# Benchtop hybrid microplate reader with incubation

**Who and why**
Assay and screening labs read absorbance, fluorescence and luminescence on separate instruments. They want one that does all three: through exchangeable filters for sensitivity, and at freely chosen wavelengths for new dyes, with the plate kept warm.

**Plates**
- SBS footprint, 127.76 × 85.48 mm ±0.25; 6 to 1536 wells; up to 20 mm tall and 250 g filled
- Loaded from above by hand or gripper, at least 5 mm clear of the front

**Reading**
- Any wavelength from 260 to 900 nm; bandwidth from 5 to 40 nm; absorbance to 3 OD
- Fluorescence from above and below; two filtered bands at once; bead assays excited at 680 nm
- Filter set changed by hand without tools, at 20 N or less; any cover opens with under 10 N
- Unaffected by 1,000 lux of room light

**Incubation and shaking**
- Up to 60 °C, ready in 30 minutes; within 1 °C across the plate at 37 °C
- Shakes with a 1 mm stroke, 10 times a second

**On the bench**
- At most 450 wide, 600 deep and 460 mm high, closed; 30 kg
- 230 V, 300 W; IEC C14 inlet, USB type B
- 100 mL spilled inside must not reach the electronics; wiped with 70% ethanol
- A way in for injector tubing, an option later
- IEC 61010-1; any laser is class 1 from outside

**Business**
- 800 a year
- Works cost at most €9,000; tooling at most €250,000, written off over five years
- We assemble and align in house and have a general machine shop. Suppliers cover castings, plastics, sheet metal, extrusions, rubber, printed parts, springs, optics and electronics.

The designer's answer:

**What a 1536-well plate asks of the stage**

The outermost wells lie 47 × 2.25 = 105.75 mm apart one way and 31 × 2.25 = 69.75 mm the other. Every well must come under a read head, and the whole plate must then leave through the front. The filled plate weighs only 2.5 N, so stiffness matters more than strength.

**Three storeys on one footprint**

The chamber is 298 mm wide over its walls, and the optics need a deck 370 mm wide. Side by side they would take 668 mm, against 450 allowed. So I stack them: electronics below, a chamber 100 mm high, optics on top.

The floor and deck are 6 mm aluminium plates. In steel of the same thickness they would add about 9 kg to a 23 kg instrument and break the 30 kg limit. Four legs carry the chassis through the housing to the feet, about 56 N each, so the bottom shell is squeezed between legs and feet, and bears only the hood's weight.

**Move the plate, not the optics**

Moving heads would flex the fibres at every well, and the plate would still need a drawer. One stage therefore scans, shakes and ejects. It travels 334 mm front to back and 76 mm across, on miniature profile rails.

Ball screws would do, but the cost aim favours stepper motors and toothed belts. A 20-tooth pulley moves the belt 40 mm a turn. The motor's 0.26 N m holding torque gives 0.26 / 0.0064 = 41 N at the belt, against about 12 N needed. Shaking about 1.3 kg at 2 m/s² takes under 3 N of that.

**A door and a clamp without motors**

The carrier's nose pushes the plate door down on its way out, and a spring shuts it behind the returning carrier. In the nest, a sprung acetal pusher presses the plate into one corner, taking up 0.8 mm of play. Its lug meets the front wall near the end of the way out and is held back 4 mm, so the plate lies free for the gripper.

**Two routes for light**

For the filter route, one cube holds three filters and two dichroic mirrors, so a set changes as a unit. Two photomultipliers read two bands at once. One corner of the cube has radius 9 and the others 6.5, so it doesn't go in upside down.

For free wavelengths, a single grating stage is smaller but passes too much stray light for fluorescence. I use two double monochromators, one for excitation and one for emission. With 600 lines a mm, the groove spacing is 1,667 nm. Over an 88.5 mm arm that gives 18.8 nm per mm, and two stages in series give 9.4. Slits from 0.35 to 5.5 mm then pass about 3.3 to 52 nm. The gratings turn from about 4.6° at 260 nm to 16° at 900 nm.

A fibre switch feeds the top or the bottom head. A photodiode under the well reads absorbance, and a second one measures each flash. Two xenon lamps serve the general work, and a 680 nm laser the bead assays.

**Focus**

A lead screw moves both top barrels 1 mm up and 10 mm down. The focus then runs from 3.3 to 14.3 mm above the nest's floor, which suits the drawn 96-well plate, with well floors at 3.45 mm and rims at 14.35. With a 2 mm lead on an 8 mm screw, the thread's slope is 2 / 22 = 0.09, under the friction of about 0.15 between steel and brass, so it holds without current.

**Keeping a moving plate warm**

Heaters on the carrier would need moving power leads, and a fan would dry the wells. Instead, fixed heated plates lie above and below the whole field. With both heads 50 mm apart, a microplate sweeps about 284 × 155 mm; the heated plates are 296 × 176. Each has two 35 W zones, 140 W in all. The carrier runs 1 mm above the lower one. The two plates weigh 0.84 kg, so heating them alone by 40 K takes 0.84 × 900 × 40 / 140 = 216 s.

**Dark and dry**

The chamber is a closed box, black anodised, with foam in its corners and round the barrels. The plate door shuts on felt. Behind it, an 8 mm foam seal is squeezed to 5.6.

A sump 2 mm deep is milled into the floor under the heated field. Openings within it stand on islands, and a hose drains it under the instrument.

**Where the tooling money goes**

Written off over 4,000 readers, €250,000 is about €60 each. I spend it on six PC-ABS mouldings: two shells, two doors, the doorway's fascia and a port cover. A sheet-metal hood would need welding and filling where the R145 front curve meets the R30 corners. Moulding asks for even walls, 3.5 mm in the shells, and draft.

The metal pieces get no casting tools, since they would need machining afterwards anyway. Plates are laser-cut, then drilled and tapped. Chamber walls are sawn from bar and milled to size. The monochromator housings and cube are milled, with round inside corners, and the barrels are turned. Foam and felt are die-cut.

Rails, motors, lamps, detectors, gratings, lenses, heaters, hinges and the 24 V supply are bought.

**Order of assembly**

1. Fit the lower heads, lower heated plate and stage to the floor, then three walls.
2. Build the monochromators, focus column and cube holder aside. Mount them on the deck, with the upper heated plate below it.
3. Join deck and chamber, add the front wall and light sources, and plug in the leads. Then hang the electronics tray underneath.
4. Lower the chassis into the bottom shell and screw on the feet.
5. Insert the cube, then fit the hood with its access door.

**Check against the brief**

- Size: met. 396 mm over the side screws, 525 deep, 410 high, against 450, 600 and 460. The open access door reaches about 650 mm, so filters can't be changed under a low shelf.
- Mass: met, 23 kg against 30.
- Mains and power: met, 230 V and 250 W against 300, with a C14 inlet. Heaters take 140 W, motors 24, lamps, laser and fan 24: 221 W at a usual 85% efficiency, which leaves 29 W for the board. USB type B has its opening, but the board's socket isn't in the model yet.
- Plates: fit and travel met. The nest is 128.5 × 86.3 mm, the largest plate 128.01 × 85.73, and the travel reaches every 1536 well with at least 1.7 mm to spare. A 20 mm plate passes 5 mm under the lowered barrels. Focus is missed for liquid more than 14.3 mm above the nest's floor, and for well floors less than 3.3 mm above it. To cover 0 to 20 mm before release, the top lenses must focus 3.3 mm further below their barrels, and the barrels must rise 20 - 11 = 9 mm higher, under a cube and hood lifted by as much. The model doesn't have these changes yet: its focus still runs from 3.3 to 14.3 mm.
- Loading: met, the nest stands 7 mm clear of the front, against 5.
- Wavelengths and bandwidth: the geometry covers them; to be tested, as is 3 OD.
- Fluorescence from above and below, luminescence, two bands and 680 nm: provided; sensitivity to be tested.
- Filter change: no tools; an estimated 14 N, to be tested.
- Access door: an estimated 7 N, to be tested. Hinge friction is 0.7 N m / 0.26 m = 2.7 N of it.
- Room light: to be tested.
- 60 °C, 30 minutes and 1 °C evenness: to be tested. The chamber's walls have no insulation: their heat loss at 60 °C must be worked out, and foam added if 140 W can't cover it.
- Shaking: force is ample; the pusher's hold on the plate is to be tested.
- Spill: to be tested. The sump holds about 120 mL even if its drain is blocked; what drains ends up on the bench, so the outlet still needs a catch tray.
- Ethanol on the PC-ABS: to be tested.
- Injector tubing: met, a 16 mm way through the hood and an M12 socket in the deck, both closed until needed.
- IEC 61010-1 and laser class 1: to be tested. Sensors on both doors and the filter cube are wired to the board that feeds the laser.
- Works cost and tooling: not costed; a priced parts list and mould quotes are needed before release. Belts, untooled metal pieces and only six mouldings serve them.

design.py (build123d, millimetres) builds the pieces and their assembly, and ends with product, the parts list, where each made piece names the folder of its shop programs. Its other words: bodies: what moves as one, the first standing still; joins: how the copies of a body hold; joints: a tree, each at 0 in the pose drawn; stops: copies that meet at the end of a range; couples: gears, screws, belts and cables; followers: pushed along until they touch; springs: their two ends; cables: drawn only; order: each copy with the way it comes from, and how far; show: about six seconds of the product at work; in_place: wound, tied or threaded where it sits; carries: the load of its use; yearly: how many are made in a year; spec: the ratings, loads, sizes and flows of such a product. Part 1 of 4:

FILE: design.py
"""Hybrid multimode microplate reader with four-zone incubation: top filter optics, two double monochromators, belt-driven stage."""
import math
from functools import cache

from build123d import *


# Housing
WIDTH, DEPTH, HEIGHT = 390, 525, 410
SEAM, FLOOR = 212, 20  # heights of the joint between the shells and of the underside
BROW, CORNER, BILGE = 145, 30, 22  # radii: front into top, upright corners, lower edge
UPPER_DRAFT, LOWER_DRAFT = 1, 2.5
WALL, SKIN, THIN = 3.5, 3, 2.5  # shells, doors, small mouldings
LAP, LIP, REVEAL = 3, 1.3, 0.6  # lap joint: height and thickness of its two lips, and the line that it leaves outside
HATCH_X, HATCH_Y, HATCH_Z, HATCH_R, HATCH_DRAFT = 26.5, -47, 249, 14, 0.7  # opening of the access door
HATCH_GAP, HINGE_GAP, LEDGE, LEDGE_END = 1.5, 7, 8, -101
PIVOT_Y, PIVOT_Z, HINGE_XS, HINGE_SLOT, HATCH_OPEN = -52, 405.5, (35, 141), 9.2, 105
LEAF_DROP, LEAF_T, LEAF_HOLES = 8, 4.5, (18, 42)  # hinge leaves under the pivot
GUTTER_W, GUTTER_Z, DAM_H = 18, 401, 2.3  # under the hinge seam
SCOOP_X, SCOOP_R, SCOOP_Z, SCOOP_LEAN = 115, 75, 237, 22
PORT_X, PORT_Y, PORT_D, PORT_DEPTH, PORT_PITCH = -3.5, -49, 52, 7, 28  # entry for injector tubes
COVER_T, PORT_GASKET_T = 6, 1.5  # its cover squeezes the gasket to 1
DOOR_X, DOORWAY_W, SILL, LINTEL, ARCH = 29, 139, 107, 195.5, 4
DOOR_FOOT, DOOR_DEPTH, DOOR_GAP, DOOR_ROUND, FASCIA_RIM = 115, 15, 2.7, 1.2, 8
PIN_Z, PIN_IN, PIN_D, RIB_PITCH = 121, 8, 3, 94  # hinge pin and ribs of the plate door
FELT_Z, FELT_T, FELT_SEAT = (123, 169), 1, 0.8  # its seal
DOOR_MAGNET_Z, SENSOR_OUT = 180, 4  # its magnet, 5 from a reed switch that stands out of the chamber
SWITCH_X, BUTTON_Z, ROCKER_Z = 119, 84, 39
BUTTON_WELL, BUTTON_IN, ROCKER_WELL, ROCKER_IN = 32, 10, (38, 26), 12
CHIN_W, CHIN_D, CHIN_Z = 62, 55, 12
SLOT_W, SLOT_Z = 108, (129, 158)  # the carrier's way out, for plates to 23 high
SEAL_RIM, SEAL_T, SEAL_GAP = 10, 8, 5.6  # its light seal, squeezed 30%
FEET = [(x, y) for x in (-155, 155) for y in (-185, 185)]
LEG_PIN_D, FOOT_WEB = 9, 5  # a leg's spigot passes the shell and the foot, so that its screw tightens on metal
SHELL_SCREW_YS, SHELL_SCREW_Z, SHELL_HOLE = (-130, 150), 227, 6.5  # wide holes let the hood sit on its seam

# Chassis
PLATE_T, BAR_T, BAR_H, LEG_D = 6, 8, 100, 20
BASE = 107  # top of the base plate; the chamber lies between it and the deck
UNDER_BASE, UNDER_DECK = BASE - PLATE_T, BASE + BAR_H
DECK = UNDER_DECK + PLATE_T
LEFT, RIGHT, FORE, AFT = -117, 165, -230, 198  # inside of the chamber
BACK_EDGE = 215
MID_X, MID_Y = (LEFT + RIGHT) / 2, (FORE + AFT) / 2
SIDE_HOLES, END_HOLES = (-206, 0, 206), (-100, 100)
WALL_HOLES = [(x, MID_Y + s) for x in (LEFT - BAR_T / 2, RIGHT + BAR_T / 2) for s in SIDE_HOLES] + [(MID_X + s, y) for y in (FORE - BAR_T / 2, AFT + BAR_T / 2) for s in END_HOLES]
DOWEL, DOWEL_L, DOWEL_ALONG = 4, 12, 150
WALL_DOWELS = [(LEFT - BAR_T / 2, MID_Y - DOWEL_ALONG), (RIGHT + BAR_T / 2, MID_Y + DOWEL_ALONG)]  # they line the deck up with the base plate
CORNER_GAP, CORNER_SEAL_T = 2, 3  # foam in the chamber's upright corners
SUMP_X, SUMP_Y, SUMP_DEPTH, SUMP_R, ISLAND_D = (-40, 162), (-229, 96), 2, 6.5, 11  # holds 120 ml, below every opening of the floor
DRAIN, OUTLET = (100, -140), (100, -90)  # its hose leaves through the shell's floor
DUCT, DUCT_D = (-150, -15), 20  # holes for the bottom head's fibres
ENTRY, ENTRY_D, ENTRY_R, LEAD_D = (10, 170), 25, 7.5, 4  # the chamber's nine leads
ENTRY_HOLES = [tuple(Vector(ENTRY_R, 0).rotate(Axis.Z, 45 * k))[:2] for k in range(8)] + [(0, 0)]
MAINS_X, CLIP_R, CLIP_REACH = -128, 5.2, 12  # clips on the mains wires

# Stage
HEAD_X, FILTER_Y, MONO_Y = 61, -105, -55  # the two optical axes
PARK_Y = (FILTER_Y + MONO_Y) / 2  # middle of the nest as drawn
SCAN_X, Y_IN, Y_OUT = 38, 80, 254
RAIL_H, RAIL_PITCH, RAIL_SEAT, CARRIAGE_L, CARRIAGE_HOLES = 13, 25, 3.5, 45.4, 20  # miniature profile rail 12
Y_RAIL_X, Y_RAIL_Y, Y_RAIL_L, X_RAIL_L, Z_RAIL_L = -62, -28, 400, 125, 75
CARRIER_Z, CARRIER_T, CARRIER_W, NOSE, TAIL = 131, 7, 104, 70, 137
BEAM_Y, BEAM_Z = PARK_Y + TAIL, CARRIER_Z + CARRIER_T + RAIL_H
STOP_REACH, STOP_ASIDE = CARRIAGE_L / 2 + 3, 10
Y_STOPS = [(Y_RAIL_X + STOP_ASIDE, BEAM_Y + s) for s in (-Y_OUT - STOP_REACH, Y_IN + STOP_REACH)]
X_STOPS = [(HEAD_X + s * (SCAN_X + STOP_REACH), -STOP_ASIDE) for s in (-1, 1)]
PULLEY_R, BELT_R, BELT_W, BELT_UP, BELT_LEAD = 6.11, 6.75, 6, 14, 40  # GT2, 20 teeth; the belt's middle over the motor's face
Y_BELT_X, Y_MOTOR_Y, Y_IDLER_Y = -96, 165, -219
X_BELT_Y, X_MOTOR_X, X_IDLER_X = 36, -62, 135
TAKE_UP, HUB_SCREW = 2, 8  # each motor slides so far either way, to tension its belt to 12 N; set screws beyond the belt
CLAMP_L, CLAMP_PITCH, CLAMP_UP = 24, 7, 5.8
ANCHOR_T, ANCHOR_H, ANCHOR_PITCH = 8, 15, 18
ANCHOR_Y = TAIL + X_BELT_Y - BELT_R - ANCHOR_T / 2
PLATE_W, PLATE_L, PLATE_H, PLATE_R = 85.48, 127.76, 14.35, 3  # SBS plate
NEST_W, NEST_L, NEST_Z, GRIP_Z = 86.3, 128.5, 2, 4.5  # SBS nest
A1_MARK = (4.5 - CARRIER_W / 2, 14 - NOSE)
PUSHER_X, PUSHER_W, LUG_W = 42, 5.6, 8
PUSHER_FORE, PUSHER_BACK, PUSHER_END = 2, 4, 5.5  # from the plate's corner: with no plate, ejected, and at its rear stop
LUG_Y = FORE - (PARK_Y - Y_OUT) - PUSHER_BACK  # the front wall holds the lug back at the end of the way out
PUSHER_SPRING, SPRING_D, SPRING_WIRE = 16, 4.4, 0.45
COVER_HOLES = [(33, 80), (33, 118)]
SENSOR_PITCH, Y_SENSOR_Y, Z_SENSOR_Z = 24, BEAM_Y + Y_IN - 14, 296
RIBBON_Y, RIBBON_Z, RIBBON_PITCH, CORE_D = -35, 178, 19, 1.27  # a flat cable stands on edge, and rolls at R14 between the left wall and a post on the beam
POST_X, POST_T, POST_H, POST_PITCH = -84, 8, 35, 16
LOCK_HOLE, LOCK_TIP, LOCK_ROD, LOCK_KNOB, LOCK_THREAD, RELIEF = (47.5, -55), 4, 10, (20, 10), 7, (10.6, 2)
LOCK = (HEAD_X + SCAN_X + LOCK_HOLE[0], PARK_Y + Y_IN + LOCK_HOLE[1])  # over the carrier's hole, with the stage at its rear and right stops
LOCK_L = DECK - CARRIER_Z - CARRIER_T - 1

# Incubator
HEAT_W, HEAT_L, HEAT_T, FOIL_T, FOAM_T = 176, 296, 3, 0.3, 6
LOW_POST, HIGH_POST = 20, 45
HEAT_HOLES = [(x, y) for x in (-81, 81) for y in (-141, 141)]
HEAD_HOLES = [(0, FILTER_Y - PARK_Y), (0, MONO_Y - PARK_Y)]
ZONE_Y, CUT_OUT_PITCH, TIP_REACH = 76, 26, 20  # injector tips slant in from the left, beside the monochromators' head

# Optics
BARREL_D, BARREL_L, BARREL_Z, WIPER_D, WIPER_T = 16, 89, 168, 24, 4  # at their lowest the barrels clear the beam by 1, and the tallest plate by 2
LENS_D, LENS_R, LENS_T, LENS_PLAY, LENS_SEAT = 12.7, 11.5, 3.5, 0.1, 3  # the focus lies 21.7 under the barrel, and runs from the liquid's top to the well's floor
DRUM_R, DRUM_SEAT, WINDOW_T = 6.6, 14, 2  # a drum lens images the well's floor on the bottom fibre
FERRULE, FERRULE_IN = 12, 9  # ferrules and detectors: M12 x 1
BOTTOM_L, FLANGE_D, FLANGE_T, FLANGE_PITCH = 28, 35, 10, 26
FOCUS_UP, FOCUS_DOWN, SCREW_Y = 1, 10, -10
ARM_Z, ARM_W, ARM_T, ARM_LEG, ARM_BACK, ARM_H, FLAG_IN = DECK + 3 + FOCUS_DOWN, 32, 8, 6, 22, 50, 8
Z_CARRIAGE_Z, Z_RAIL_Z = 253, 251.5
COLUMN_Y, COLUMN_W, COLUMN_T, COLUMN_H, COLUMN_PITCH, COLUMN_DOWELS = ARM_BACK + RAIL_H, 48, 12, 94, 20, 38
CUBE_W, CUBE_H, CUBE_Z, CUBE_IN, CUBE_OUT, CUBE_PLAY = 32, 72, 298, -18, 20, 0.15
CUBE_PORT, BEAM_D, FILTER_D, FILTER_T, FILTER_SEAT, FILTER_SEAL_T = 16, 14, 18, 3, 4.5, 2  # a felt ring on each filter wipes the bay's wall
CUBE_R, KEY_R, LEAD_IN = 6.5, 9, 1.5  # one odd corner: a cube that is upside down doesn't go in
CUBE_MAGNET, CUBE_SENSOR, SENSOR_D, SENSOR_L, SENSOR_GAP = [(0, 16)], [(0, -16)], 8, 30, 0.3
MIRROR_W, CAP_T, CAP_HOLES = 17, 12, [(9, 24), (-9, -24)]
CAP_LAP, CAP_FLANGE, CAP_GASKET_T = 4.5, 3.5, 2  # the cap's flange laps the holder, and squeezes its gasket to 1.5
HOLDER_X, HOLDER_W, HOLDER_TOP, HOLDER_PITCH, TUNNEL_H = 27, 50, 342, 45, ARM_Z + ARM_T + FOCUS_UP - DECK
HOLDER_DOWELS = [(s * HOLDER_PITCH / 2, s * 15) for s in (-1, 1)]
MONO_XS, MONO_MID, MONO_W, MONO_L, MONO_H, MONO_WALL = (-112, -6), 120, 100, 124, 64, 6
MONO_FLOOR, MONO_AXIS, MONO_PORT, GRATING_Y, FOLD_Y, LID_T = 4, 34, 24, 36, -23, 4
BAFFLE_Y, SLIT_WALL_T, WEB_T, WINDOW, SLIT_WALL_HOLES = 5, 12, 2, (9, 18), [(0, -45), (0, -29)]
MIDDLE_SLIT = 2  # the fold mirror's width: 54 nm at 27 nm a mm
GRATING_R = 75  # images the entrance on the fold mirror; 230 to 999 nm lie 4 to 18 degrees from the zero order
HUB_D, HUB_L, SPIGOT_D, SPIGOT_L = 15, 7, 8, 1
MONO_HOLES = [(x, y) for x in (-45, 45) for y in (-57, 57)]
WHEEL_Y, WHEEL_T, SLIT_MIN, SLIT_MAX, SLIT_SPAN = -52.5, 0.3, 0.35, 5.5, 48  # bandwidth 3 to 50 nm at 9 nm a mm
WHEEL_R, SLIT_SEAL = MONO_PORT + 5, (18, 7, 3)  # a ring round each port reaches to 0.2 from the wheel, which laps its bore
LAMP_XS, LASER_X, SOURCE_Y, SOURCE_FOOT = (-85, -25), -150, -120, 4
LAMP_SIZE, LASER_SIZE, SELECTOR_SIZE, SELECTOR_PITCH = (44, 42, 98), (30, 30, 80), (30, 20, 80), 25
REFERENCE_AT, REFERENCE_T, REFERENCE_H, REFERENCE_AXIS = (125, 90), 25, 35, 18
CATCH_X, CATCH_Y, CATCH_Z, MAGNET_Y, MAGNET_GAP = 65, -232, 295, 11, 0.5
STRIKER_T, STRIKER_HOLES = 1.5, [(-9, -17), (9, -17)]
PLUNGER_UP, SWITCH_PITCH, SWITCH_HOLE = 8.1, 9.5, 3.2  # the interlock is set in its wide holes, 0.3 past its switching point

# Electronics bay
TRAY_Z, TRAY_T, TRAY_W, TRAY_FORE, TRAY_AFT, TRAY_TOP = 29.5, 1.5, 280, -52, 246.5, 100
TRAY_HOLES = [(x, y) for x in (-135, 135) for y in (-43, 187)]  # the tray hangs under the base plate, and lifts out with it
TRAY_POSTS = [(x, y) for x in (-70, 70) for y in (-43, 215)]
SUPPLY_AT, INLET_AT, FAN_AT, USB_X = (-77, 72), (-108, 70), (-50, 68), 56
EARTH_STUDS, EARTH_SCREW, TOOTHED_T, TAG_T = [(-110, 200), (-88, 200)], (-140, 205), 0.9, 0.75
SUPPLY_HOLES = [(SUPPLY_AT[0] + x, SUPPLY_AT[1] + y) for x in (-25, 25) for y in (-75, 75)]
BOARD_AT, BOARD_W, BOARD_L, BOARD_T, BOARD_Z = (56, 143), 140, 200, 1.6, TRAY_Z + 10
BOARD_HOLES = [(x, y) for x in (-64, 64) for y in (-94, 0)] + [(x, 94) for x in (-22, 22)]
AMP_W, AMP_L, AMP_PLUG = 36, 30, (0, -8)
MOTOR_PLUGS = {name: (-50, 76 - 19 * k) for k, name in enumerate(("Y", "X", "Z", "grating 1", "grating 2", "grating 3", "grating 4", "slit 1", "slit 2"))}
HEATER_PLUGS = {f"zone {k + 1}": (-8 + 19 * k, -90) for k in range(4)}
SIGNAL_PLUGS = {name: (52, 84 - 8.5 * k) for k, name in enumerate((
    "PMT 1", "PMT 2", "PMT 3", "diode", "reference", "home X", "home Y", "home Z", "selector", "button", "lamp 1", "lamp 2", "laser", "door", "cube", "plate door", "fan"))}
PLUGS = {**MOTOR_PLUGS, **HEATER_PLUGS, **SIGNAL_PLUGS, "supply": (-34, -92)}

PITCH = {2: 0.4, 2.5: 0.45, 3: 0.5, 4: 0.7, 5: 0.8, SENSOR_D: 1, FERRULE: 1}
PRESS, SLIP = 0.03, 0.03  # reamed: under a pin's size, and over that of a dowel, shaft or barrel
CLEAR = {2.5: 2.9, 3: 3.4, 4: 4.5, 5: 5.5}
UP, DOWN = (Align.CENTER, Align.CENTER, Align.MIN), (Align.CENTER, Align.CENTER, Align.MAX)
FACING = {"+z": (0, 0, 0), "-z": (180, 0, 0), "+x": (0, 90, 0), "-x": (0, -90, 0), "+y": (-90, 0, 0), "-y": (90, 0, 0)}
CUT = Mode.SUBTRACT


def tan(degrees):
    return math.tan(math.radians(degrees))


def sag(radius):
    """How far a lens of that radius dips into a head's bore."""
    return radius - math.sqrt(radius**2 - ((FERRULE - 1) / 2) ** 2)


def facing(way, level, points, frame=Location()):
    """Places on the face that looks that way at that level; points are its other two coordinates."""
    k = "xyz".index(way[1])
    return [frame * Location((*p[:k], level, *p[k:]), FACING[way]) for p in points]


def square(pitch, x=0, y=0):
    return [(x + a * pitch / 2, y + b * pitch / 2) for a in (-1, 1) for b in (-1, 1)]


def pair(pitch, x=0, y=0):
    return [(x - pitch / 2, y), (x + pitch / 2, y)]


def rail_holes(length):
    return [RAIL_PITCH * (k + 0.5) - length / 2 for k in range(length // RAIL_PITCH)]


def feet(width, height, length):
    """Screw holes in the foot of a lamp, the laser or the fibre switch."""
    return [(s * (5 - width / 2), s * (length / 2 + 6)) for s in (-1, 1)]


def block(x, y, z, mode=Mode.ADD):
    with Locations((x[0], y[0], z[0])):
        Box(x[1] - x[0], y[1] - y[0], z[1] - z[0], align=Align.MIN, mode=mode)


def disc(d, z0, z1, mode=Mode.ADD):
    with Locations((0, 0, z0)):
        Cylinder(d / 2, z1 - z0, align=UP, mode=mode)


def holes(places, d, depth):
    with Locations(*places):
        Cylinder(d / 2, depth, align=DOWN, mode=CUT)


def tapped(places, d, depth):
    """Blind thread, with the tap drill running on beyond it."""
    holes(places, d, depth)
    holes(places, d - PITCH[d], depth + 2 * PITCH[d])


def countersunk(places, depth):
    """For ISO 10642 M3."""
    holes(places, CLEAR[3], depth)
    with Locations(*places):
        Cone(CLEAR[3] / 2, 3.4, 1.7, align=DOWN, mode=CUT)


def bosses(places, d, height, pilot, depth):
    """Drafted screw bosses; each place is the middle of a boss's free end."""
    with Locations(*places):
        Cone(d / 2 + height * tan(1), d / 2, height, align=DOWN)
    with Locations(*places):
        Cone(pilot / 2 - depth * tan(0.5), pilot / 2, depth, align=DOWN, mode=CUT)


def motor_slots():
    """For a NEMA 17 motor that slides along its belt."""
    with BuildPart() as slots:
        with BuildSketch():
            SlotCenterToCenter(2 * TAKE_UP, 22.4)
            with Locations(*square(31)):
                SlotCenterToCenter(2 * TAKE_UP, 4.4)
        extrude(amount=PLATE_T)
    return slots.part


def folded(points, t, width):
    """Bent sheet along x: points are (y, z) on the middle of the sheet, inside radius t."""
    with BuildPart() as sheet:
        with BuildSketch(Plane.YZ):
            with BuildLine():
                FilletPolyline(*points, radius=1.5 * t)
            trace(line_width=t)
        extrude(amount=width / 2, both=True)
    return sheet.part


# Middle lines of the folded pieces, as (y, z)
BRACKET_T, LEAN = 2, tan(UPPER_DRAFT)
RAIL_Y = WIDTH / 2 - WALL - BRACKET_T / 2
RAIL_FOLD = [(RAIL_Y - 17, DECK + 1), (RAIL_Y - (DECK + 1 - SEAM) * LEAN, DECK + 1), (RAIL_Y - 24 * LEAN, SEAM + 24)]
CATCH_FOLD = [(30, DECK + 1 - CATCH_Z), (1, DECK + 1 - CATCH_Z), (1, -1), (MAGNET_Y + 7, -1)]
TRAY_FOLD = [(TRAY_FORE, TRAY_Z + TRAY_T / 2), (TRAY_AFT - TRAY_T / 2, TRAY_Z + TRAY_T / 2), (TRAY_AFT - TRAY_T / 2, TRAY_TOP)]

# Frames in which pieces stand
FRONT = Location((0, -DEPTH / 2 + SEAM * tan(LOWER_DRAFT), 0), (90 + LOWER_DRAFT, 0, 0))  # x across, y up the front wall, z out of it
HINGE_PIN = FRONT * Location((DOOR_X, PIN_Z, -PIN_IN))
DOOR_SPRING = HINGE_PIN * Pos(-63.5, 0, 0)  # between the door's side and its rib
SEAL = FRONT * Pos(DOOR_X, sum(SLOT_Z) / 2 - 1, -DOOR_DEPTH - THIN - SEAL_GAP)  # its seat leans as the fascia does
FRONT_WALL = Pos(MID_X, FORE - BAR_T / 2, BASE)
BUTTON, ROCKER = FRONT * Pos(SWITCH_X, BUTTON_Z, -BUTTON_IN), FRONT * Pos(SWITCH_X, ROCKER_Z, -ROCKER_IN)
HINGES = [Pos(x, PIVOT_Y, PIVOT_Z) for x in HINGE_XS]
SIDES = [Pos(0, sum(SHELL_SCREW_YS) / 2, 0) * Rot(0, 0, turn) for turn in (-90, 90)]  # y points out through a side wall
SIDE_SCREW = Location((0, WIDTH / 2 - (SHELL_SCREW_Z - SEAM) * tan(UPPER_DRAFT), SHELL_SCREW_Z), (UPPER_DRAFT - 90, 0, 0))
SIDE_SCREWS = [SIDE_SCREW * Pos(*p) for p in pair(SHELL_SCREW_YS[1] - SHELL_SCREW_YS[0])]
RAIL_FOOT = [(x, WIDTH / 2 - 16) for x in (-120, 0, 120)]
CARRIER, BEAM = Pos(DOOR_X, PARK_Y, CARRIER_Z), Pos(0, BEAM_Y, BEAM_Z)
Y_DRIVE = Location((Y_BELT_X, Y_MOTOR_Y, UNDER_BASE), (0, 0, -90))  # on the motor's face, x toward the idler
X_DRIVE = BEAM * Location((X_MOTOR_X, X_BELT_Y, PLATE_T), (180, 0, 0))
DRIVES = [(Y_DRIVE, Y_MOTOR_Y - Y_IDLER_Y), (X_DRIVE, X_IDLER_X - X_MOTOR_X)]
CLAMPS = [Location((Y_BELT_X + BELT_R, BEAM_Y, UNDER_BASE + BELT_UP), (0, 0, 90)), Pos(DOOR_X, BEAM_Y + X_BELT_Y - BELT_R, BEAM_Z + PLATE_T - BELT_UP)]
Z_DRIVE = Pos(HEAD_X, SCREW_Y, UNDER_DECK)
FLAG = Pos(0, ARM_BACK - ARM_LEG / 2, ARM_H - FLAG_IN)  # on the focus arm: the pin that the Z home sensor sees
UPRIGHT = Rot(90, 0, 90)  # a rail on a face that looks forward
SENSORS = [Location((LEFT, Y_SENSOR_Y, BEAM_Z + PLATE_T / 2), FACING["+x"]), Location((Y_RAIL_X + 13.5, BEAM_Y, CARRIER_Z + CARRIER_T / 2), FACING["+x"]), Location((HEAD_X, COLUMN_Y, Z_SENSOR_Z), FACING["-y"])]
HEATERS = [Location((HEAD_X, PARK_Y, BASE + LOW_POST), FACING["-z"]), Pos(HEAD_X, PARK_Y, UNDER_DECK - HIGH_POST)]  # z points away from the microplate
ZONES = [h * Rot(0, 0, turn) for h in HEATERS for turn in (0, 180)]
HEADS = [(HEAD_X, FILTER_Y), (HEAD_X, MONO_Y)]
CUBE = Pos(HEAD_X, FILTER_Y, CUBE_Z)
MIRRORS = [Location((0, 0, z), (-45, 0, 0)) for z in (-CUBE_PORT, CUBE_PORT)]
CUBE_PORTS = facing("-y", -CUBE_W / 2, [(0, -CUBE_PORT), (0, CUBE_PORT)]) + facing("+z", CUBE_H / 2, [(0, 0)])
HOLDER_PORTS = facing("-y", -HOLDER_W / 2, [(0, -CUBE_PORT), (0, CUBE_PORT)]) + facing("+z", HOLDER_TOP - CUBE_Z, [(0, 0)])
MONOS = [Pos(x, MONO_MID, DECK) for x in MONO_XS]
MONO_PORTS = [p for m in MONOS for p in facing("-y", -MONO_L / 2, pair(2 * MONO_PORT, 0, MONO_AXIS), m)]
GRATINGS = [m * Pos(x, GRATING_Y, MONO_AXIS) for m in MONOS for x in (-MONO_PORT, MONO_PORT)]
WHEELS = [m * Location((0, WHEEL_Y, MONO_AXIS), FACING["+y"]) for m in MONOS]
GRATING_MOTORS = [g * Location((0, 0, MONO_H + LID_T - MONO_AXIS), FACING["-z"]) for g in GRATINGS]
SLIT_MOTORS = [w * Pos(0, 0, -MONO_L / 2 - WHEEL_Y) for w in WHEELS]
LAMPS = [Location((x, SOURCE_Y, DECK), (0, 0, turn)) for x, turn in zip(LAMP_XS, (0, 180))]
LASER = Location((LASER_X, SOURCE_Y, DECK), (0, 0, 180))
SELECTOR = Pos(*DUCT, DECK)  # its fourth socket points straight down the duct
SOURCES = [(LAMPS[0], LAMP_SIZE), (LAMPS[1], LAMP_SIZE), (LASER, LASER_SIZE), (SELECTOR, SELECTOR_SIZE)]
REFERENCE = Pos(*REFERENCE_AT, DECK)
REFERENCE_FACES = [Location((0, s * REFERENCE_T / 2, REFERENCE_AXIS), FACING[side]) for s, side in ((-1, "-y"), (1, "+y"))]  # for the fibre, and for the board
REFERENCE_HOLES = pair(FLANGE_PITCH, 0, -6)
DOOR_SENSOR = Location((DOOR_X, FORE - BAR_T - SENSOR_OUT, DOOR_MAGNET_Z), FACING["+y"])
SEAT_SENSOR = facing("-x", CUBE_IN - SENSOR_GAP, CUBE_SENSOR, CUBE)[0]
RIBBON_CLAMPS = [Location((LEFT, RIBBON_Y, RIBBON_Z), FACING["+x"]), Location((POST_X - POST_T / 2, BEAM_Y, RIBBON_Z), FACING["-x"])]
POST = BEAM * Location((POST_X, 0, PLATE_T), (0, 0, 90))
CORNERS = [Location((x, y, BASE + BAR_H / 2), FACING[side]) for y in (FORE - BAR_T / 2, AFT + BAR_T / 2) for x, side in ((LEFT + CORNER_GAP, "-x"), (RIGHT - CORNER_GAP, "+x"))]
DECK_DOWELS = [*pair(COLUMN_DOWELS, HEAD_X, COLUMN_Y + COLUMN_T / 2), *[(HEAD_X + x, FILTER_Y + y) for x, y in HOLDER_DOWELS]]
CATCH = Pos(CATCH_X, CATCH_Y, CATCH_Z)
CATCH_FOOT = pair(20, 0, 23)
INTERLOCK = CATCH * Location((2.5, 0, -PLUNGER_UP), FACING["-y"])
INLET, FAN = Location((INLET_AT[0], TRAY_AFT, INLET_AT[1]), (90, 180, 0)), Location((FAN_AT[0], TRAY_AFT - TRAY_T, FAN_AT[1]), FACING["-y"])
BOARD = Pos(*BOARD_AT, BOARD_Z)
AMPLIFIERS = [Location((HEAD_X, MONO_Y, UNDER_BASE - FLANGE_T), FACING["-z"]), REFERENCE * REFERENCE_FACES[1]]  # behind the sample, and on a tap before it
FERRULES = [*MONO_PORTS[:2], MONO_PORTS[3], Location((HEAD_X, FILTER_Y, UNDER_BASE - FLANGE_T), FACING["-z"]), REFERENCE * REFERENCE_FACES[0]]
COLLIMATORS = [CUBE * HOLDER_PORTS[0], Pos(HEAD_X, MONO_Y, BARREL_Z + BARREL_L)]
DETECTORS = [CUBE * HOLDER_PORTS[2], CUBE * HOLDER_PORTS[1], MONO_PORTS[2]]
CLIPS = [*[Location((MAINS_X, y, UNDER_BASE), (0, 180, 0)) for y in (110, -110)], Location((40, -175, UNDER_BASE), (0, 180, 90))]  # the wires run along y
CLIP_HOLES = [tuple((clip * Pos(CLIP_REACH, 0, 0)).position)[:2] for clip in CLIPS]
EARTHS = [*facing("+z", TRAY_Z + TRAY_T, EARTH_STUDS), *facing("-z", UNDER_BASE, [EARTH_SCREW])]
TAGS = [EARTHS[n] * Location((0, 0, TOOTHED_T + layer * TAG_T), (0, 0, turn)) for n, layer, turn in ((0, 0, 90), (1, 0, 0), (1, 1, 90), (2, 0, 0))]


# Housing
@cache
def upper_body(inset):
    with BuildPart() as body:
        with BuildSketch(Plane.YZ.shift_origin((0, 0, SEAM))) as side:
            Trapezoid(DEPTH - 2 * inset, HEIGHT - SEAM - inset, 90 - UPPER_DRAFT, align=(Align.CENTER, Align.MIN))
            fillet(side.vertices().group_by(Axis.Y)[-1].sort_by(Axis.X)[0], BROW - inset)
        extrude(amount=WIDTH, both=True)
        with BuildSketch(Plane.XZ.shift_origin((0, 0, SEAM))):
            Trapezoid(WIDTH - 2 * inset, HEIGHT, 90 - UPPER_DRAFT, align=(Align.CENTER, Align.MIN))
        extrude(amount=DEPTH, both=True, mode=Mode.INTERSECT)
        fillet([e for e in body.edges() if e.center().Z > SEAM + 1 and (abs(e.center().X) > 1 or e.center().Y > 0)], CORNER - inset)
    return body.part


@cache
def lower_body(inset):
    down = Plane((0, 0, SEAM), x_dir=(1, 0, 0), z_dir=(0, 0, -1))
    spread = 2 * ((SEAM - FLOOR) * tan(LOWER_DRAFT) - inset)
    with BuildPart() as chin:
        with BuildSketch(down), Locations((SWITCH_X, DEPTH / 2 - inset)):
            Rectangle(CHIN_W + spread, CHIN_D + spread, align=(Align.CENTER, Align.MAX))
        extrude(amount=SEAM - CHIN_Z - inset, taper=LOWER_DRAFT)
        fillet(chin.edges().group_by(Axis.Z)[0].filter_by(Axis.Y), 13 - inset)
        fillet([e for e in chin.edges() if e.center().Z < SEAM - 1 and abs(e.tangent_at(0).Y) < 0.5], 6 - inset)
    with BuildPart() as body:
        with BuildSketch(down):
            RectangleRounded(WIDTH - 2 * inset, DEPTH - 2 * inset, CORNER - inset)
        extrude(amount=SEAM - FLOOR - inset, taper=LOWER_DRAFT)
        fillet(body.edges().group_by(Axis.Z)[0], BILGE - inset)
        add(chin.part)
    return body.part


@cache
def hatch(inset, rear):
    """The corner that the access door takes out of the upper shell."""
    with BuildPart() as corner:
        with BuildSketch(Plane((HATCH_X + inset, HATCH_Y - rear, HEIGHT + 20), x_dir=(1, 0, 0), z_dir=(0, 0, -1))):
            drop = HEIGHT + 20 - HATCH_Z - inset
            with Locations((-drop * tan(HATCH_DRAFT),) * 2):
                Rectangle(250, 280, align=Align.MIN)
        extrude(amount=drop, taper=HATCH_DRAFT)
        fillet(corner.edges().group_by(Axis.Z)[0], HATCH_R - inset)
    return corner.part


def arched(width, foot, top, radius):
    with BuildSketch() as outline:
        with BuildLine():
            x0, x1 = DOOR_X - width / 2, DOOR_X + width / 2
            Polyline((x0, top), (x0, foot), (x1, foot), (x1, top))
            ThreePointArc((x1, top), (DOOR_X, top + ARCH), (x0, top))
        make_face()
        fillet(outline.vertices(), radius)
    return outline.sketch


def felt_outline(grow):
    with BuildSketch() as outline, Locations((DOOR_X, sum(FELT_Z) / 2)):
        RectangleRounded(DOORWAY_W - 4 + 2 * grow, FELT_Z[1] - FELT_Z[0] + 2 * grow, 1 + grow)
    return outline.sketch


@cache
def wells(grow):
    """Doorway, button well and rocker well, sunk into the front wall."""
    with BuildPart() as sunk:
        with BuildSketch(Plane.XY.offset(-DOOR_DEPTH - grow)):
            add(arched(DOORWAY_W - 0.6 + 2 * grow, SILL + 0.3 - grow, LINTEL - 0.3 + grow, 4 + grow))
        extrude(amount=DOOR_DEPTH + grow + 1, taper=-1.2)
        with Locations((SWITCH_X, BUTTON_Z, 1)):
            Cone(BUTTON_WELL / 2 - (BUTTON_IN + grow) * tan(22) + grow - 0.5, BUTTON_WELL / 2 + tan(22) + grow - 0.5, BUTTON_IN + grow + 1, align=DOWN)
        with BuildSketch(Plane((SWITCH_X, ROCKER_Z, 1), x_dir=(1, 0, 0), z_dir=(0, 0, -1))):
            RectangleRounded(ROCKER_WELL[0] - 1 + 2 * grow, ROCKER_WELL[1] - 1 + 2 * grow, 5.5 + grow)
        extrude(amount=ROCKER_IN + grow + 1, taper=14)
        if not grow:
            with BuildSketch(Plane.XY.offset(-DOOR_DEPTH)):
                add(felt_outline(0.2))
            extrude(amount=-FELT_SEAT)
    return sunk.part


def make_lower_shell(drilled=True):
    with BuildPart() as shell:
        add(lower_body(0))
        add(lower_body(WALL), mode=CUT)
        with BuildSketch(Plane.XY.offset(SEAM)):  # tongue of the lap joint
            RectangleRounded(WIDTH - 2 * (WALL - LIP), DEPTH - 2 * (WALL - LIP), CORNER - WALL + LIP)
            RectangleRounded(WIDTH - 2 * WALL, DEPTH - 2 * WALL, CORNER - WALL, mode=CUT)
        extrude(amount=LAP)
        add(FRONT * wells(0), mode=CUT)
        fillet([e for w in shell.faces().filter_by(Plane(FRONT)).sort_by(Axis.Y)[0].inner_wires() for e in w.edges()], 1.2)
        with BuildSketch(Plane((0, DEPTH / 2, 69), x_dir=(1, 0, 0), z_dir=(0, -1, 0))):  # window for the rear panel
            RectangleRounded(TRAY_W - 20, 58, 6)
        extrude(amount=15, taper=2, mode=CUT)
        for inset, mode in ((0, Mode.ADD), (WALL, CUT)):  # hollow pads that stiffen the floor
            with BuildSketch(Plane.XY.offset(FLOOR)), Locations((-105, -130), (5, -130)):
                RectangleRounded(30 - 2 * inset, 110 - 2 * inset, 9 - inset)
            extrude(amount=24 - inset, taper=3, mode=mode)
        bosses(facing("+z", TRAY_Z, TRAY_POSTS), 9, TRAY_Z - FLOOR - WALL, 5, TRAY_Z - FLOOR - WALL)  # posts that steady the tray
        with BuildSketch(Plane.XY.offset(FLOOR)):  # air inlet, and holes for the legs and the drain hose
            with Locations((-50, -130)), GridLocations(1, 9, 1, 12):
                SlotOverall(50, 4)
            with Locations(*FEET, OUTLET):
                Circle(LEG_PIN_D / 2 + 0.5)
        extrude(amount=WALL, taper=-1, mode=CUT)
        if drilled:
            holes([Pos(0, 0, FLOOR + WALL)], 13, WALL)  # drain, where the sprue was
    return shell.part


def scoop(grow):
    lean = Location((SCOOP_X, -DEPTH / 2 + (SCOOP_Z - SEAM) * tan(UPPER_DRAFT), SCOOP_Z), (-SCOOP_LEAN, 0, 0))
    with BuildPart() as hollow:
        with Locations(lean * Pos(0, -SCOOP_R, 0)):
            Cylinder(SCOOP_R + grow, 100)
        block((0, WIDTH), (-DEPTH, 0), (SEAM, HATCH_Z + LEDGE + 1), Mode.INTERSECT)
    return hollow.part


def tapered(x, y, z, mode=Mode.ADD):
    """A block that widens upward by its draft."""
    with BuildPart() as part:
        with BuildSketch(Plane.XY.offset(z[0])), Locations((x[0], y[0])):
            Rectangle(x[1] - x[0], y[1] - y[0], align=Align.MIN)
        extrude(amount=z[1] - z[0], taper=-UPPER_DRAFT)
    add(part.part, mode=mode)


def make_upper_shell(drilled=True):
    fore, slot, behind = HATCH_Y + 2 - GUTTER_W, HINGE_SLOT / 2, PIVOT_Y + 3.7
    with BuildPart() as ledge:  # the step that the access door laps, against light
        add(upper_body(1))
        add(upper_body(WALL + SKIN), mode=CUT)
        add(hatch(-SKIN, -SKIN), mode=Mode.INTERSECT)
        block((HINGE_XS[0] - slot, HINGE_XS[0] + slot), (LEDGE_END, fore), (SEAM, HEIGHT), CUT)  # room for the left hinge's leaf
    with BuildPart() as gutter:  # closes the hinge seam from below, and runs out over the right corner
        tapered((HATCH_X - 2, WIDTH), (fore - 2, HATCH_Y + 2 + THIN), (GUTTER_Z - THIN, HEIGHT))
        add(upper_body(1), mode=Mode.INTERSECT)
    with BuildPart() as trough:
        tapered((0, WIDTH), (fore + 0.7, 0), (GUTTER_Z, HEIGHT))
        add(hatch(0, 0), mode=Mode.INTERSECT)
        for x in HINGE_XS:  # each hinge comes up through a slot with a dam round it
            block((x - slot - 1.6, x + slot + 1.6), (fore, behind + 1.4), (GUTTER_Z, GUTTER_Z + DAM_H), CUT)
        for x in HINGE_XS:
            tapered((x - slot + 0.2, x + slot - 0.2), (fore - 3, behind), (GUTTER_Z - THIN - 1, HEIGHT))
    with BuildPart() as shell:
        add(upper_body(0))
        add(upper_body(WALL), mode=CUT)
        add([ledge.part, gutter.part, scoop(SKIN) & upper_body(1)])
        add(scoop(0), mode=CUT)
        with Locations((PORT_X, PORT_Y, HEIGHT - 1)):
            Cone(PORT_D / 2 + SKIN - 0.4, PORT_D / 2 + SKIN, PORT_DEPTH + SKIN - 1, align=DOWN)
        with Locations((PORT_X, PORT_Y, HEIGHT)):
            Cone(PORT_D / 2 - 0.3, PORT_D / 2, PORT_DEPTH, align=DOWN, mode=CUT)
        add(hatch(0, 0) - upper_body(WALL), mode=CUT)
        add([hatch(LEDGE, GUTTER_W), trough.part], mode=CUT)
        with BuildSketch(Plane.XY.offset(SEAM)):  # rebate of the lap joint
            RectangleRounded(WIDTH - 2 * LIP, DEPTH - 2 * LIP, CORNER - LIP)
        extrude(amount=LAP, mode=CUT)
        block((-WIDTH, WIDTH), (-DEPTH, DEPTH), (SEAM, SEAM + REVEAL), CUT)
        bosses(facing("-z", PIVOT_Z - LEAF_DROP, [(x, PIVOT_Y + y) for x in HINGE_XS for y in LEAF_HOLES]), 6.2, 10, 2.4, 9.3)
        inserts = pair(PORT_PITCH, PORT_X, PORT_Y)
        with Locations(*facing("+z", HEIGHT - PORT_DEPTH - 1, inserts)):
            Cone(3.9, 4, 6, align=DOWN)
        holes(facing("+z", HEIGHT - PORT_DEPTH, inserts), 4, 5)
        if drilled:
            holes([Pos(PORT_X, PORT_Y, HEIGHT - PORT_DEPTH)], 16, SKIN)  # way for the injector tubes
            holes([side * p * Pos(0, 0, 1) for side in SIDES for p in SIDE_SCREWS], SHELL_HOLE, WALL + 2)
    return shell.part


def make_access_door():
    with BuildPart() as posts:  # for the striker's screws
        bosses(facing("-z", STRIKER_T, STRIKER_HOLES, CATCH), 6.2, 35, 2.4, 34)
        add(upper_body(1), mode=Mode.INTERSECT)
    with BuildPart() as door:
        add(upper_body(0))
        add(upper_body(SKIN), mode=CUT)
        add(hatch(HATCH_GAP, HINGE_GAP), mode=Mode.INTERSECT)
        for x0, x1 in ((0, HINGE_XS[0] + 4.8), (HINGE_XS[1] - 4.8, HINGE_XS[1] + 4.8)):  # notches for the knuckles
            block((x0, x1), (PIVOT_Y - 5, 0), (PIVOT_Z, HEIGHT), CUT)
        bosses(facing("-z", PIVOT_Z - LEAF_DROP, [(x, PIVOT_Y - y) for x in HINGE_XS for y in LEAF_HOLES]), 6.2, 10, 2.4, 9.3)
        add(posts.part)
    return door.part


def make_port_cover():
    with BuildPart() as cover:
        Cone(PORT_D / 2 - 1.3, PORT_D / 2 - 1.5, COVER_T, align=UP)
        fillet(cover.edges().sort_by(Axis.Z)[-1], 1)
        Cone(PORT_D / 2 - 3.3, PORT_D / 2 - 3.5, COVER_T - THIN, align=UP, mode=CUT)
        with Locations(*pair(PORT_PITCH)):
            Cone(7, 7.6, COVER_T - 1, align=UP)
        with Locations(*facing("+z", COVER_T, pair(PORT_PITCH))):
            Cone(5.2, 6.5, COVER_T - 2, align=DOWN, mode=CUT)
        holes(facing("+z", 2, pair(PORT_PITCH)), CLEAR[3], 2)
    return cover.part


def make_port_gasket():
    """Shuts the tubes' way against spills until injectors are fitted."""
    with BuildPart() as gasket:
        disc(PORT_D - 2, -PORT_GASKET_T, 0)
        holes(facing("+z", 0, pair(PORT_PITCH)), 4, PORT_GASKET_T)
    return gasket.part


def make_fascia(drilled=True):
    """The floors of the doorway and switch wells, bonded behind the front wall: a piece of its own."""
    with BuildPart() as fascia:
        with BuildSketch(Plane.XY.offset(-WALL)):
            with Locations((DOOR_X, (SILL + LINTEL + ARCH) / 2)):
                RectangleRounded(DOORWAY_W + 20, LINTEL + ARCH - SILL + 2 * FASCIA_RIM, 6)
            with Locations((SWITCH_X, ROCKER_Z - 15.5)):
                RectangleRounded(44, 90, 8, align=(Align.CENTER, Align.MIN))
        extrude(amount=-THIN)
        add(wells(THIN))
        split(bisect_by=Plane.XY.offset(-WALL), keep=Keep.BOTTOM)
        add(wells(0), mode=CUT)
        with BuildSketch():
            with Locations((DOOR_X, sum(SLOT_Z) / 2)):
                RectangleRounded(SLOT_W + 2, SLOT_Z[1] - SLOT_Z[0] + 2, 2)
            with Locations((SWITCH_X, BUTTON_Z)):
                Circle(19.2 / 2)
            with Locations((SWITCH_X, ROCKER_Z)):
                Rectangle(22.2, 13)
        extrude(amount=-20, mode=CUT)
        if drilled:
            holes(facing("+x", DOOR_X + DOORWAY_W / 2 + 4, [(PIN_Z, -PIN_IN)]), PIN_D - PRESS, DOORWAY_W + 8)
    return fascia.part


def make_plate_door(drilled=True):
    width, top = DOORWAY_W - 2 * DOOR_GAP, LINTEL - 1.6
    with BuildPart() as door:
        with BuildSketch(Plane.XY.offset(-DOOR_ROUND)):
            add(arched(width, DOOR_FOOT, top, 3))
        face = door.pending_faces[0]
        extrude(amount=DOOR_ROUND)
        fillet(door.edges().group_by(Axis.Z)[-1], DOOR_ROUND - 0.1)
        extrude(face, amount=DOOR_ROUND - DOOR_DEPTH, taper=1)
        with BuildSketch(Plane.XY.offset(-DOOR_DEPTH)):  # leaves the rim and cross ribs that seal, and two ribs for the carrier to ride on
            add(arched(width - 4.4, DOOR_FOOT - 5, top - 2.2, 1))
            with Locations((DOOR_X, FELT_Z[0] + 3), (DOOR_X, FELT_Z[1] - 4)):
                Rectangle(width, 1.6, mode=CUT)
            with Locations(*pair(RIB_PITCH, DOOR_X, PIN_Z + 5)):
                Rectangle(1.6, top, mode=CUT)
        extrude(amount=DOOR_DEPTH - SKIN, taper=0.6, mode=CUT)
        magnet = facing("-z", 0.5 - DOOR_DEPTH, [(DOOR_X, DOOR_MAGNET_Z)])
        bosses(magnet, 6.5, DOOR_DEPTH - SKIN, 3.2, DOOR_DEPTH - SKIN - 0.5)
        holes(magnet, 4.1, 2.1)
        with BuildSketch(Plane.YZ):  # room to swing
            Polygon((DOOR_FOOT - 1, -9), (DOOR_FOOT - 1, -DOOR_DEPTH), (PIN_Z + 0.5, -DOOR_DEPTH), align=None)
        extrude(amount=WIDTH, both=True, mode=CUT)
        if drilled:
            holes(facing("+x", DOOR_X + width / 2, [(PIN_Z, -PIN_IN)]), PIN_D + 0.2, width)
    return door.part


# Behind the doors and shells
def make_door_seal():
    with BuildPart() as felt:
        with BuildSketch():
            add(felt_outline(0))
            with Locations((DOOR_X, sum(SLOT_Z) / 2)):
                add(slot_outline(1), mode=CUT)
        extrude(amount=FELT_T)
    return felt.part


def make_hinge_pin():
    """One end is knurled, and grips the fascia."""
    with BuildPart() as pin:
        Cylinder(PIN_D / 2, DOORWAY_W + 6)
    return pin.part


DOOR_WIRE, DOOR_COIL, DOOR_TURNS, DOOR_PITCH, DOOR_SPLAY = 0.7, 2.5, 18 + 140 / 360, 0.8, 20
DOOR_LEGS = [(gap - DOOR_WIRE / 2 - DOOR_COIL * math.cos(math.radians(DOOR_SPLAY))) / math.sin(math.radians(DOOR_SPLAY)) for gap in (DOOR_DEPTH - PIN_IN, PIN_IN - SKIN)]
DOOR_ROOTS = [Location((x, 0, 0), (s * DOOR_SPLAY, 0, 0)) * Location((0, 0, -s * DOOR_COIL), FACING["-y"]) for x, s in ((0, 1), (DOOR_TURNS * DOOR_PITCH, -1))]


def make_door_spring():
    with BuildPart() as spring:
        with Locations(Location((DOOR_TURNS * DOOR_PITCH / 2, 0, 0), FACING["+x"])):
            Cylinder(DOOR_COIL + DOOR_WIRE / 2 + 0.01, DOOR_TURNS * DOOR_PITCH + DOOR_WIRE + 0.02)
            Hole(DOOR_COIL - DOOR_WIRE / 2 - 0.01)
        for root, leg in zip(DOOR_ROOTS, DOOR_LEGS):
            with Locations(root):
                Cylinder(DOOR_WIRE / 2, leg, align=UP)
    return spring.part


def make_shell_rail():
    with BuildPart() as rail:
        add(folded(RAIL_FOLD, BRACKET_T, 310))
        holes(facing("+z", DECK + BRACKET_T, RAIL_FOOT), CLEAR[4], BRACKET_T)
        holes(SIDE_SCREWS, 5.4, WALL + 3)
    return rail.part


def make_striker():
    with BuildPart() as striker:
        with BuildSketch(), Locations((0, -2.5)):
            RectangleRounded(30, 38, 2)
        extrude(amount=STRIKER_T)
        holes(facing("+z", STRIKER_T, STRIKER_HOLES), 3.2, STRIKER_T)
    return striker.part


def make_catch_bracket():
    with BuildPart() as bracket:
        add(folded(CATCH_FOLD, BRACKET_T, 34))
        holes(facing("+z", DECK + BRACKET_T - CATCH_Z, CATCH_FOOT), CLEAR[4], BRACKET_T)
        holes(facing("+z", 0, pair(SWITCH_PITCH), CATCH.inverse() * INTERLOCK), SWITCH_HOLE, BRACKET_T)
        holes([Pos(0, MAGNET_Y, 0)], 6.1, BRACKET_T)
    return bracket.part


# Chassis
def make_leg():
    length = UNDER_BASE - FLOOR - WALL
    with BuildPart() as leg:
        disc(LEG_D, 0, length)
        chamfer(leg.edges().filter_by(GeomType.CIRCLE), 0.5)
        disc(LEG_PIN_D, -WALL - FOOT_WEB, 0)
        chamfer(leg.edges().sort_by(Axis.Z)[0], 0.5)
        tapped(facing("+z", length, [(0, 0)]) + facing("-z", -WALL - FOOT_WEB, [(0, 0)]), 5, 13)
    return leg.part


def chassis_plate(width):
    with BuildPart() as plate:
        with BuildSketch(), Locations((0, (FORE - BAR_T + BACK_EDGE) / 2)):
            RectangleRounded(width, BACK_EDGE - FORE + BAR_T, 5)
        extrude(amount=-PLATE_T)
        holes(facing("+z", 0, WALL_HOLES), CLEAR[4], PLATE_T)
        holes(facing("+z", 0, WALL_DOWELS), DOWEL + SLIP, PLATE_T)
        holes([Pos(*DUCT)], DUCT_D, PLATE_T)
        holes([Pos(HEAD_X + x, PARK_Y + y) for x, y in HEAT_HOLES], 3, PLATE_T)
    return plate.part

def make_base_plate():
    posts = [(HEAD_X + x, PARK_Y + y) for x, y in HEAT_HOLES]
    with BuildPart() as base:
        add(chassis_plate(356))
        with BuildSketch() as sump:  # every hole in it but the drain stands on an island
            with Locations((sum(SUMP_X) / 2, sum(SUMP_Y) / 2)):
                RectangleRounded(SUMP_X[1] - SUMP_X[0], SUMP_Y[1] - SUMP_Y[0], SUMP_R)
            for (x, y), (u, v) in ((posts[0], (0, -20)), (posts[2], (0, -20)), (FEET[2], (20, 0))):
                SlotCenterPoint((x + u, y + v), (x, y), ISLAND_D, mode=CUT)
            fillet(sump.vertices().filter_by(lambda v: (v.Y < SUMP_Y[0] + 0.01 and SUMP_X[0] + 10 < v.X < SUMP_X[1] - 10) or (v.X > SUMP_X[1] - 0.01 and abs(v.Y - FEET[2][1]) < 10)), SUMP_R)
            with Locations(posts[1], posts[3], CLIP_HOLES[2], TRAY_HOLES[2]):
                Circle(ISLAND_D / 2, mode=CUT)
            SlotCenterPoint((HEAD_X, PARK_Y), HEADS[0], FLANGE_D, mode=CUT)
        extrude(amount=-SUMP_DEPTH, mode=CUT)
        for points, d in ((FEET, CLEAR[5]), ([ENTRY], ENTRY_D), (Y_STOPS, 6 - PRESS), ([(Y_RAIL_X, Y_RAIL_Y + s) for s in rail_holes(Y_RAIL_L)], 3), ([(Y_BELT_X, Y_IDLER_Y)], 5), ([DRAIN], SENSOR_D),
                          ([*CLIP_HOLES, *TRAY_HOLES, EARTH_SCREW], 4), (HEADS, BARREL_D + SLIP), ([p for head in HEADS for p in pair(FLANGE_PITCH, *head)], 3)):
            holes(facing("+z", 0, points), d, PLATE_T)
        add(Pos(0, 0, -BASE) * Y_DRIVE * motor_slots(), mode=CUT)
    return base.part


DECK_SCREWS = [*pair(HOLDER_PITCH, HEAD_X, FILTER_Y), *pair(COLUMN_PITCH, HEAD_X, COLUMN_Y + COLUMN_T / 2), *[(m + x, MONO_MID + y) for m in MONO_XS for x, y in MONO_HOLES]]
BRACKET_SCREWS = [*[p for side in SIDES for p in facing("+z", DECK + 2, RAIL_FOOT, side)], *facing("+z", DECK + 2 - CATCH_Z, CATCH_FOOT, CATCH)]
SOURCE_SCREWS = [p for frame, size in SOURCES for p in facing("+z", SOURCE_FOOT, feet(*size), frame)]
REFERENCE_SCREWS = facing("+z", REFERENCE_H, REFERENCE_HOLES, REFERENCE)


def make_deck():
    with BuildPart() as deck:
        add(chassis_plate(370))
        for points, d in ((HEADS, BARREL_D + 1), ([(HEAD_X, SCREW_Y)], 22.2), (square(31, HEAD_X, SCREW_Y), CLEAR[3]), (DECK_SCREWS, CLEAR[4]), (DECK_DOWELS, DOWEL + 0.1),
                          ([(p.position.X, p.position.Y) for p in BRACKET_SCREWS + SOURCE_SCREWS + REFERENCE_SCREWS], 4),
                          ([(PORT_X, PORT_Y), LOCK], FERRULE)):  # sockets for the injectors' tip holder and for the shipping lock
            holes(facing("+z", 0, points), d, PLATE_T)
    return deck.part


def chamber_wall(length, screws):
    with BuildPart() as wall:
        Box(length, BAR_T, BAR_H, align=UP)
        tapped(facing("+z", BAR_H, [(s, 0) for s in screws]) + facing("-z", 0, [(s, 0) for s in screws]), 4, 9)
    return wall.part


def side_wall(dowel):
    with BuildPart() as wall:
        add(chamber_wall(AFT - FORE + 2 * BAR_T, SIDE_HOLES))
        holes(facing("+z", BAR_H, [(dowel, 0)]) + facing("-z", 0, [(dowel, 0)]), DOWEL - PRESS, 8)
    return wall.part


def make_right_wall():
    return side_wall(DOWEL_ALONG)


def make_left_wall():
    with BuildPart() as wall:
        add(side_wall(-DOWEL_ALONG))
        for y, z, pitch in ((Y_SENSOR_Y, BEAM_Z + PLATE_T / 2, SENSOR_PITCH), (RIBBON_Y, RIBBON_Z, RIBBON_PITCH)):
            holes(facing("-y", -BAR_T / 2, [(y - MID_Y, z - BASE + s * pitch / 2) for s in (-1, 1)]), 3, BAR_T)
    return wall.part


def make_rear_wall():
    return chamber_wall(RIGHT - LEFT - 2 * CORNER_GAP, END_HOLES)


def make_corner_seal():
    with BuildPart() as strip:
        with BuildSketch():
            RectangleRounded(BAR_H, BAR_T, 0.5)
        extrude(amount=CORNER_SEAL_T)
    return strip.part


def slot_outline(grow):
    with BuildSketch() as outline:
        RectangleRounded(SLOT_W + 2 * grow, SLOT_Z[1] - SLOT_Z[0] + 2 * grow, 3.5 + grow)
    return outline.sketch


def make_front_wall():
    with BuildPart() as wall:
        add(make_rear_wall())
        for grow, amount in ((0, -BAR_T), (SEAL_RIM + 0.3, BAR_T)):  # the slot, and the seat for the light seal
            with BuildSketch(Plane(FRONT_WALL.inverse() * SEAL)):
                add(slot_outline(grow))
            extrude(amount=amount, mode=CUT)
        holes([FRONT_WALL.inverse() * DOOR_SENSOR * Pos(0, 0, SENSOR_OUT + BAR_T)], SENSOR_D, BAR_T)
    return wall.part


def make_light_seal():
    with BuildPart() as seal:
        with BuildSketch():
            add(slot_outline(SEAL_RIM))
            add(slot_outline(2), mode=CUT)
        extrude(amount=SEAL_T)
    return seal.part


# Stage
def make_saddle():
    """On the Y carriage's top; it carries the beam, and its wing takes the Y belt."""
    wing, top = Y_BELT_X + BELT_R - Y_RAIL_X, BEAM_Z - BASE - RAIL_H
    belt, sensor = UNDER_BASE + BELT_UP - BASE - RAIL_H, CARRIER_Z + CARRIER_T / 2 - BASE - RAIL_H
    with BuildPart() as saddle:
        with BuildSketch(Plane.XZ):
            Polygon((wing, belt - 4), (-19, belt - 4), (-19, 0), (13.5, 0), (13.5, top), (wing, top), align=None)
        extrude(amount=14.5, both=True)
        holes(facing("+z", top, square(CARRIAGE_HOLES)), CLEAR[3], top)
        tapped(facing("-x", wing, pair(CLAMP_PITCH, 0, belt + CLAMP_UP)), 3, 7)
        tapped(facing("+x", 13.5, [(0, sensor + s * SENSOR_PITCH / 2) for s in (-1, 1)]), 3, 7)
    return saddle.part


def make_beam():
    left, right, back = Y_BELT_X + BELT_R, X_IDLER_X + 10, X_BELT_Y + 22
    with BuildPart() as beam:
        with BuildSketch() as outline:  # the tab on the left is the flag for Y home
            Polygon((left - 16, -18), (right, -18), (right, X_BELT_Y + 10), (-25, X_BELT_Y + 10), (-37, back), (left, back), (left, -6), (left - 16, -6), align=None)
            fillet(outline.vertices(), 3)
            with Locations((HEAD_X - 10, 24)):
                RectangleRounded(130, 22, 6, mode=CUT)
        extrude(amount=PLATE_T)
        for points, d in (([(HEAD_X + s, 0) for s in rail_holes(X_RAIL_L)], 3), (X_STOPS, 6 - PRESS), (square(CARRIAGE_HOLES, Y_RAIL_X), CLEAR[3]),
                          ([(X_IDLER_X, X_BELT_Y)], 5), ([(POST_X, s * POST_PITCH / 2) for s in (-1, 1)], 3)):
            holes(facing("+z", PLATE_T, points), d, PLATE_T)
        add(BEAM.inverse() * X_DRIVE * motor_slots(), mode=CUT)
    return beam.part


def make_cable_post():
    with BuildPart() as post:
        Box(POST_PITCH + 8, POST_T, POST_H, align=UP)
        holes(facing("+z", POST_H, pair(POST_PITCH)), CLEAR[3], POST_H)
        holes(facing("+y", POST_T / 2, [(0, RIBBON_Z - BEAM_Z - PLATE_T + s * RIBBON_PITCH / 2) for s in (-1, 1)]), 3, POST_T)
    return post.part


def make_shipping_lock():
    """Stowed: its short end plugs the deck. Turned over and screwed home, its tip pins the carrier in X and Y."""
    d, high = LOCK_KNOB
    with BuildPart() as lock:
        disc(d, 0, high)  # knurled
        for frame in (Location((0, 0, 0), FACING["-z"]), Pos(0, 0, high)):
            with Locations(frame):
                disc(RELIEF[0], 0, RELIEF[1])
                disc(FERRULE, RELIEF[1], LOCK_THREAD)
        disc(LOCK_ROD, high + LOCK_THREAD, high + LOCK_L)
        disc(LOCK_TIP, high + LOCK_L, high + LOCK_L + 6)
        chamfer([rim for rim in lock.edges().filter_by(GeomType.CIRCLE) if round(rim.arc_center.Z) in (-LOCK_THREAD, high + LOCK_L + 6)], 0.8)
    return lock.part
